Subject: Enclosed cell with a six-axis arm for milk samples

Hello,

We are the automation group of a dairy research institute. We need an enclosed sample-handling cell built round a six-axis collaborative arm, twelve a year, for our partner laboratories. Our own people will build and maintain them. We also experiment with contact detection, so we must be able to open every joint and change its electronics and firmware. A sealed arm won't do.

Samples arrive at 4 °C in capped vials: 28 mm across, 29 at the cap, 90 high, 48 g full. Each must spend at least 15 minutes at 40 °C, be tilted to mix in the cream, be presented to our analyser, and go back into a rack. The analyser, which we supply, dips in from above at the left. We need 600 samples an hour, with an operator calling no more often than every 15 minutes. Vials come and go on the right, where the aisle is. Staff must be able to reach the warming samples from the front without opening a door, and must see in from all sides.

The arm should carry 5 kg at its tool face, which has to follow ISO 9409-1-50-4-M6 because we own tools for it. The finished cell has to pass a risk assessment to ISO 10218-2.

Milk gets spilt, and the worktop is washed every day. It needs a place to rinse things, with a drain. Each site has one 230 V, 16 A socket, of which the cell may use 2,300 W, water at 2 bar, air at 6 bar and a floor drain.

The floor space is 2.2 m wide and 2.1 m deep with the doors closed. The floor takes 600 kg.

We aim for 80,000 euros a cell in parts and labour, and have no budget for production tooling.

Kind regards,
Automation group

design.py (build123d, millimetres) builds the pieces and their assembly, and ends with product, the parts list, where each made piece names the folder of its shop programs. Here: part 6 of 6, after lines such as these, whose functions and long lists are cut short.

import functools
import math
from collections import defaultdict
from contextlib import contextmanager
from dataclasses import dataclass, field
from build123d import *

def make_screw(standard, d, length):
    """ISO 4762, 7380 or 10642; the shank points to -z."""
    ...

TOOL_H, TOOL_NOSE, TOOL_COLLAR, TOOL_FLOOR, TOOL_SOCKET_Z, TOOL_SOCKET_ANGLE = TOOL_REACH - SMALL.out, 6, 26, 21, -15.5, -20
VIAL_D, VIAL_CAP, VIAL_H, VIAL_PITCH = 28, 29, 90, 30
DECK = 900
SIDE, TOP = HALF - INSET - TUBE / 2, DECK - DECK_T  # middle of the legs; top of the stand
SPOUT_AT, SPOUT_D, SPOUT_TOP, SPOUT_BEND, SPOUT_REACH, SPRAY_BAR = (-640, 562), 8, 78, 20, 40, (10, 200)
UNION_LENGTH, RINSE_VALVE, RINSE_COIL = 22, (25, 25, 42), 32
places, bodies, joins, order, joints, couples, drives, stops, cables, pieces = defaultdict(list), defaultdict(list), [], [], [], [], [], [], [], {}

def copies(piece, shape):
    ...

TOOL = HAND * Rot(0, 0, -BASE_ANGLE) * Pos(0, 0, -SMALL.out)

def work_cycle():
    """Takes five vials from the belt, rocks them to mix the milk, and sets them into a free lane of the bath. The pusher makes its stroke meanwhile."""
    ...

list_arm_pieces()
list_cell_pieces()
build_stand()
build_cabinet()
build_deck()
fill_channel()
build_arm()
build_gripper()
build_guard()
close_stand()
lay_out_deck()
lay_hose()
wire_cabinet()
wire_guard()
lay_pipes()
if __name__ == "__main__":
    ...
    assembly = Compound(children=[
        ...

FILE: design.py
        *copies("Cap screw M8x20", make_screw("ISO4762", 8, 20)),  # Cap screw M8x20
        *copies("Countersunk screw M4x12", make_screw("ISO10642", 4, 12)),  # Countersunk screw M4x12
        *copies("Countersunk screw M3x8", make_screw("ISO10642", 3, 8)),  # Countersunk screw M3x8
        *copies("Cap screw M3x16", make_screw("ISO4762", 3, 16)),  # Cap screw M3x16
        *copies("Cap screw M3x30", make_screw("ISO4762", 3, 30)),  # Cap screw M3x30
        *copies("Cap screw M3x40", make_screw("ISO4762", 3, 40)),  # Cap screw M3x40
        *copies("Cap screw M3x12", make_screw("ISO4762", 3, 12)),  # Cap screw M3x12
        *copies("Cap screw M6x10", make_screw("ISO4762", 6, 10)),  # Cap screw M6x10
        *copies("Cap screw M4x35", make_screw("ISO4762", 4, 35)),  # Cap screw M4x35
        *copies("Cap screw M4x16", make_screw("ISO4762", 4, 16)),  # Cap screw M4x16
        *copies("Button screw M8x20", make_screw("ISO7380", 8, 20)),  # Button screw M8x20
        *copies("Button screw M6x40", make_screw("ISO7380", 6, 40)),  # Button screw M6x40
        *copies("Button screw M6x16", make_screw("ISO7380", 6, 16)),  # Button screw M6x16
        *copies("Button screw M6x20", make_screw("ISO7380", 6, 20)),  # Button screw M6x20
        *copies("Countersunk screw M6x16", make_screw("ISO10642", 6, 16)),  # Countersunk screw M6x16
        *copies("Cap screw M4x50", make_screw("ISO4762", 4, 50)),  # Cap screw M4x50
        *copies("Button screw M5x8", make_screw("ISO7380", 5, 8)),  # Button screw M5x8
        *copies("Button screw M5x12", make_screw("ISO7380", 5, 12)),  # Button screw M5x12
        *copies("Countersunk screw M5x12", make_screw("ISO10642", 5, 12)),  # Countersunk screw M5x12
        *copies("Countersunk screw M6x20", make_screw("ISO10642", 6, 20)),  # Countersunk screw M6x20
    ])
    product = {
        "name": "Enclosed sample-handling cell with a six-axis arm",
        "yearly": 12,
        "pieces": pieces, "bodies": bodies, "joins": joins, "joints": joints, "couples": couples, "stops": stops, "drives": drives, "order": order,
        "tools": [{"on": "Tool flange-1", "at": (TOOL * Pos(0, 0, -TOOL_H)).position, "payload_kg": 5}],
        # Rails: 230 V 16 A from the plug, through the isolator with its breaker and RCD, to the control box, the rail supply and, through the heater relay, the circulator (10 A in all).
        #   Earth goes from the cord to the terminal block, and from there to these three loads and to studs on the plate, the stand, the bath and both cabinet doors.
        #   48 V 12.5 A (25 A peak) from the control box, by the base cable and the red and black harness wires, to the six drive boards. Its power limit is set to 500 W.
        #   The base connector and the plugs of the large joints bear 30 A; those of the wrist bear 13 A, where the three drives draw 11 A at their peak.
        #   24 V 10 A from the rail supply, in 1.5 mm2, to seven fuse terminals. Always live: the safety relay with its sensors (2 A), and the bus module with its own (2 A).
        #   Through the contactor: near belt, far belt and transfer axis (3.15 A each, on cores of 0.75 mm2), lane relay (1 A) and heater relay's coil (0.5 A).
        #   All other field leads have cores of 0.34 mm2, behind 2 A at most; the M12 plugs bear 4 A.
        #   12 V 0.6 A, 5 V 0.1 A and 3.3 V 0.05 A are made on each drive board, and 24 V 0.6 A for the tool socket by the converter in the tool flange.
        # Each joint motor: the three-phase bridge of its own board, by three phase wires (large 12 A rated and 18 A peak, small 1.5 A and 5.5 A).
        # Each brake solenoid: 48 V and the low-side switch of that board, by an orange and a black wire. The switch stays on for 0.1 s to draw the pin in (0.5 A),
        #   and is then pulsed at a quarter to hold it (0.125 A). The pin catches the star when the current fails.
        # Each motor encoder and output encoder: an input of that board, by a grey four-core lead.
        # The boards and the tool socket talk to the control box on the white RS-485 pair of the harness.
        # Stop and reset buttons, curtain, and the switches of the doors and the exit lid: inputs of the safety relay, each by its own lead. The relay opens
        #   the two stop channels of the control box, which brakes the arm and cuts the 48 V, and, for all but the exit lid, the contactor.
        # Gripper valve, rinse and drain valves and the signal tower: 6 outputs of the control box. Its fan is its own.
        # The bus module, on the control box's fieldbus. 15 outputs: run, creep and direction of each rack belt, out and back of the transfer axis and the fill valve,
        #   by way of the terminal block; left and right of each lane, by way of the lane relay, which feeds both lane motors; the two index solenoids.
        #   11 inputs: four rack sensors, two lane sensors, both ends of the transfer axis, three level switches.
        # The terminal block's 32 ways take 22 potentials: 24 V for sensors, for each belt and for the axis, 0 V, 8 commands, 2 end signals, 3 level signals, and 2 each for fill valve and heater coil.
        # The fill switch asks for water. The high switch lies in line with the fill valve's coil; its signal also opens the drain valve and lights the tower.
        # The low switch lies in line with the heater relay's coil: a low bath or a stop switches heater and pump off.
        "cables": cables,
        "show": work_cycle(),
        "spec": {"grams": 450000, "volts": 230, "watts": 2300,
                 "flows": [{"of": "water", "bar": 2, "in": (*SPOUT_AT, TOP - UNION_LENGTH), "out": (SPOUT_AT[0] + VIAL_PITCH, SPOUT_AT[1] + SPOUT_REACH, DECK + SPOUT_TOP - 4.5), "bore": 1.5}]},
    }
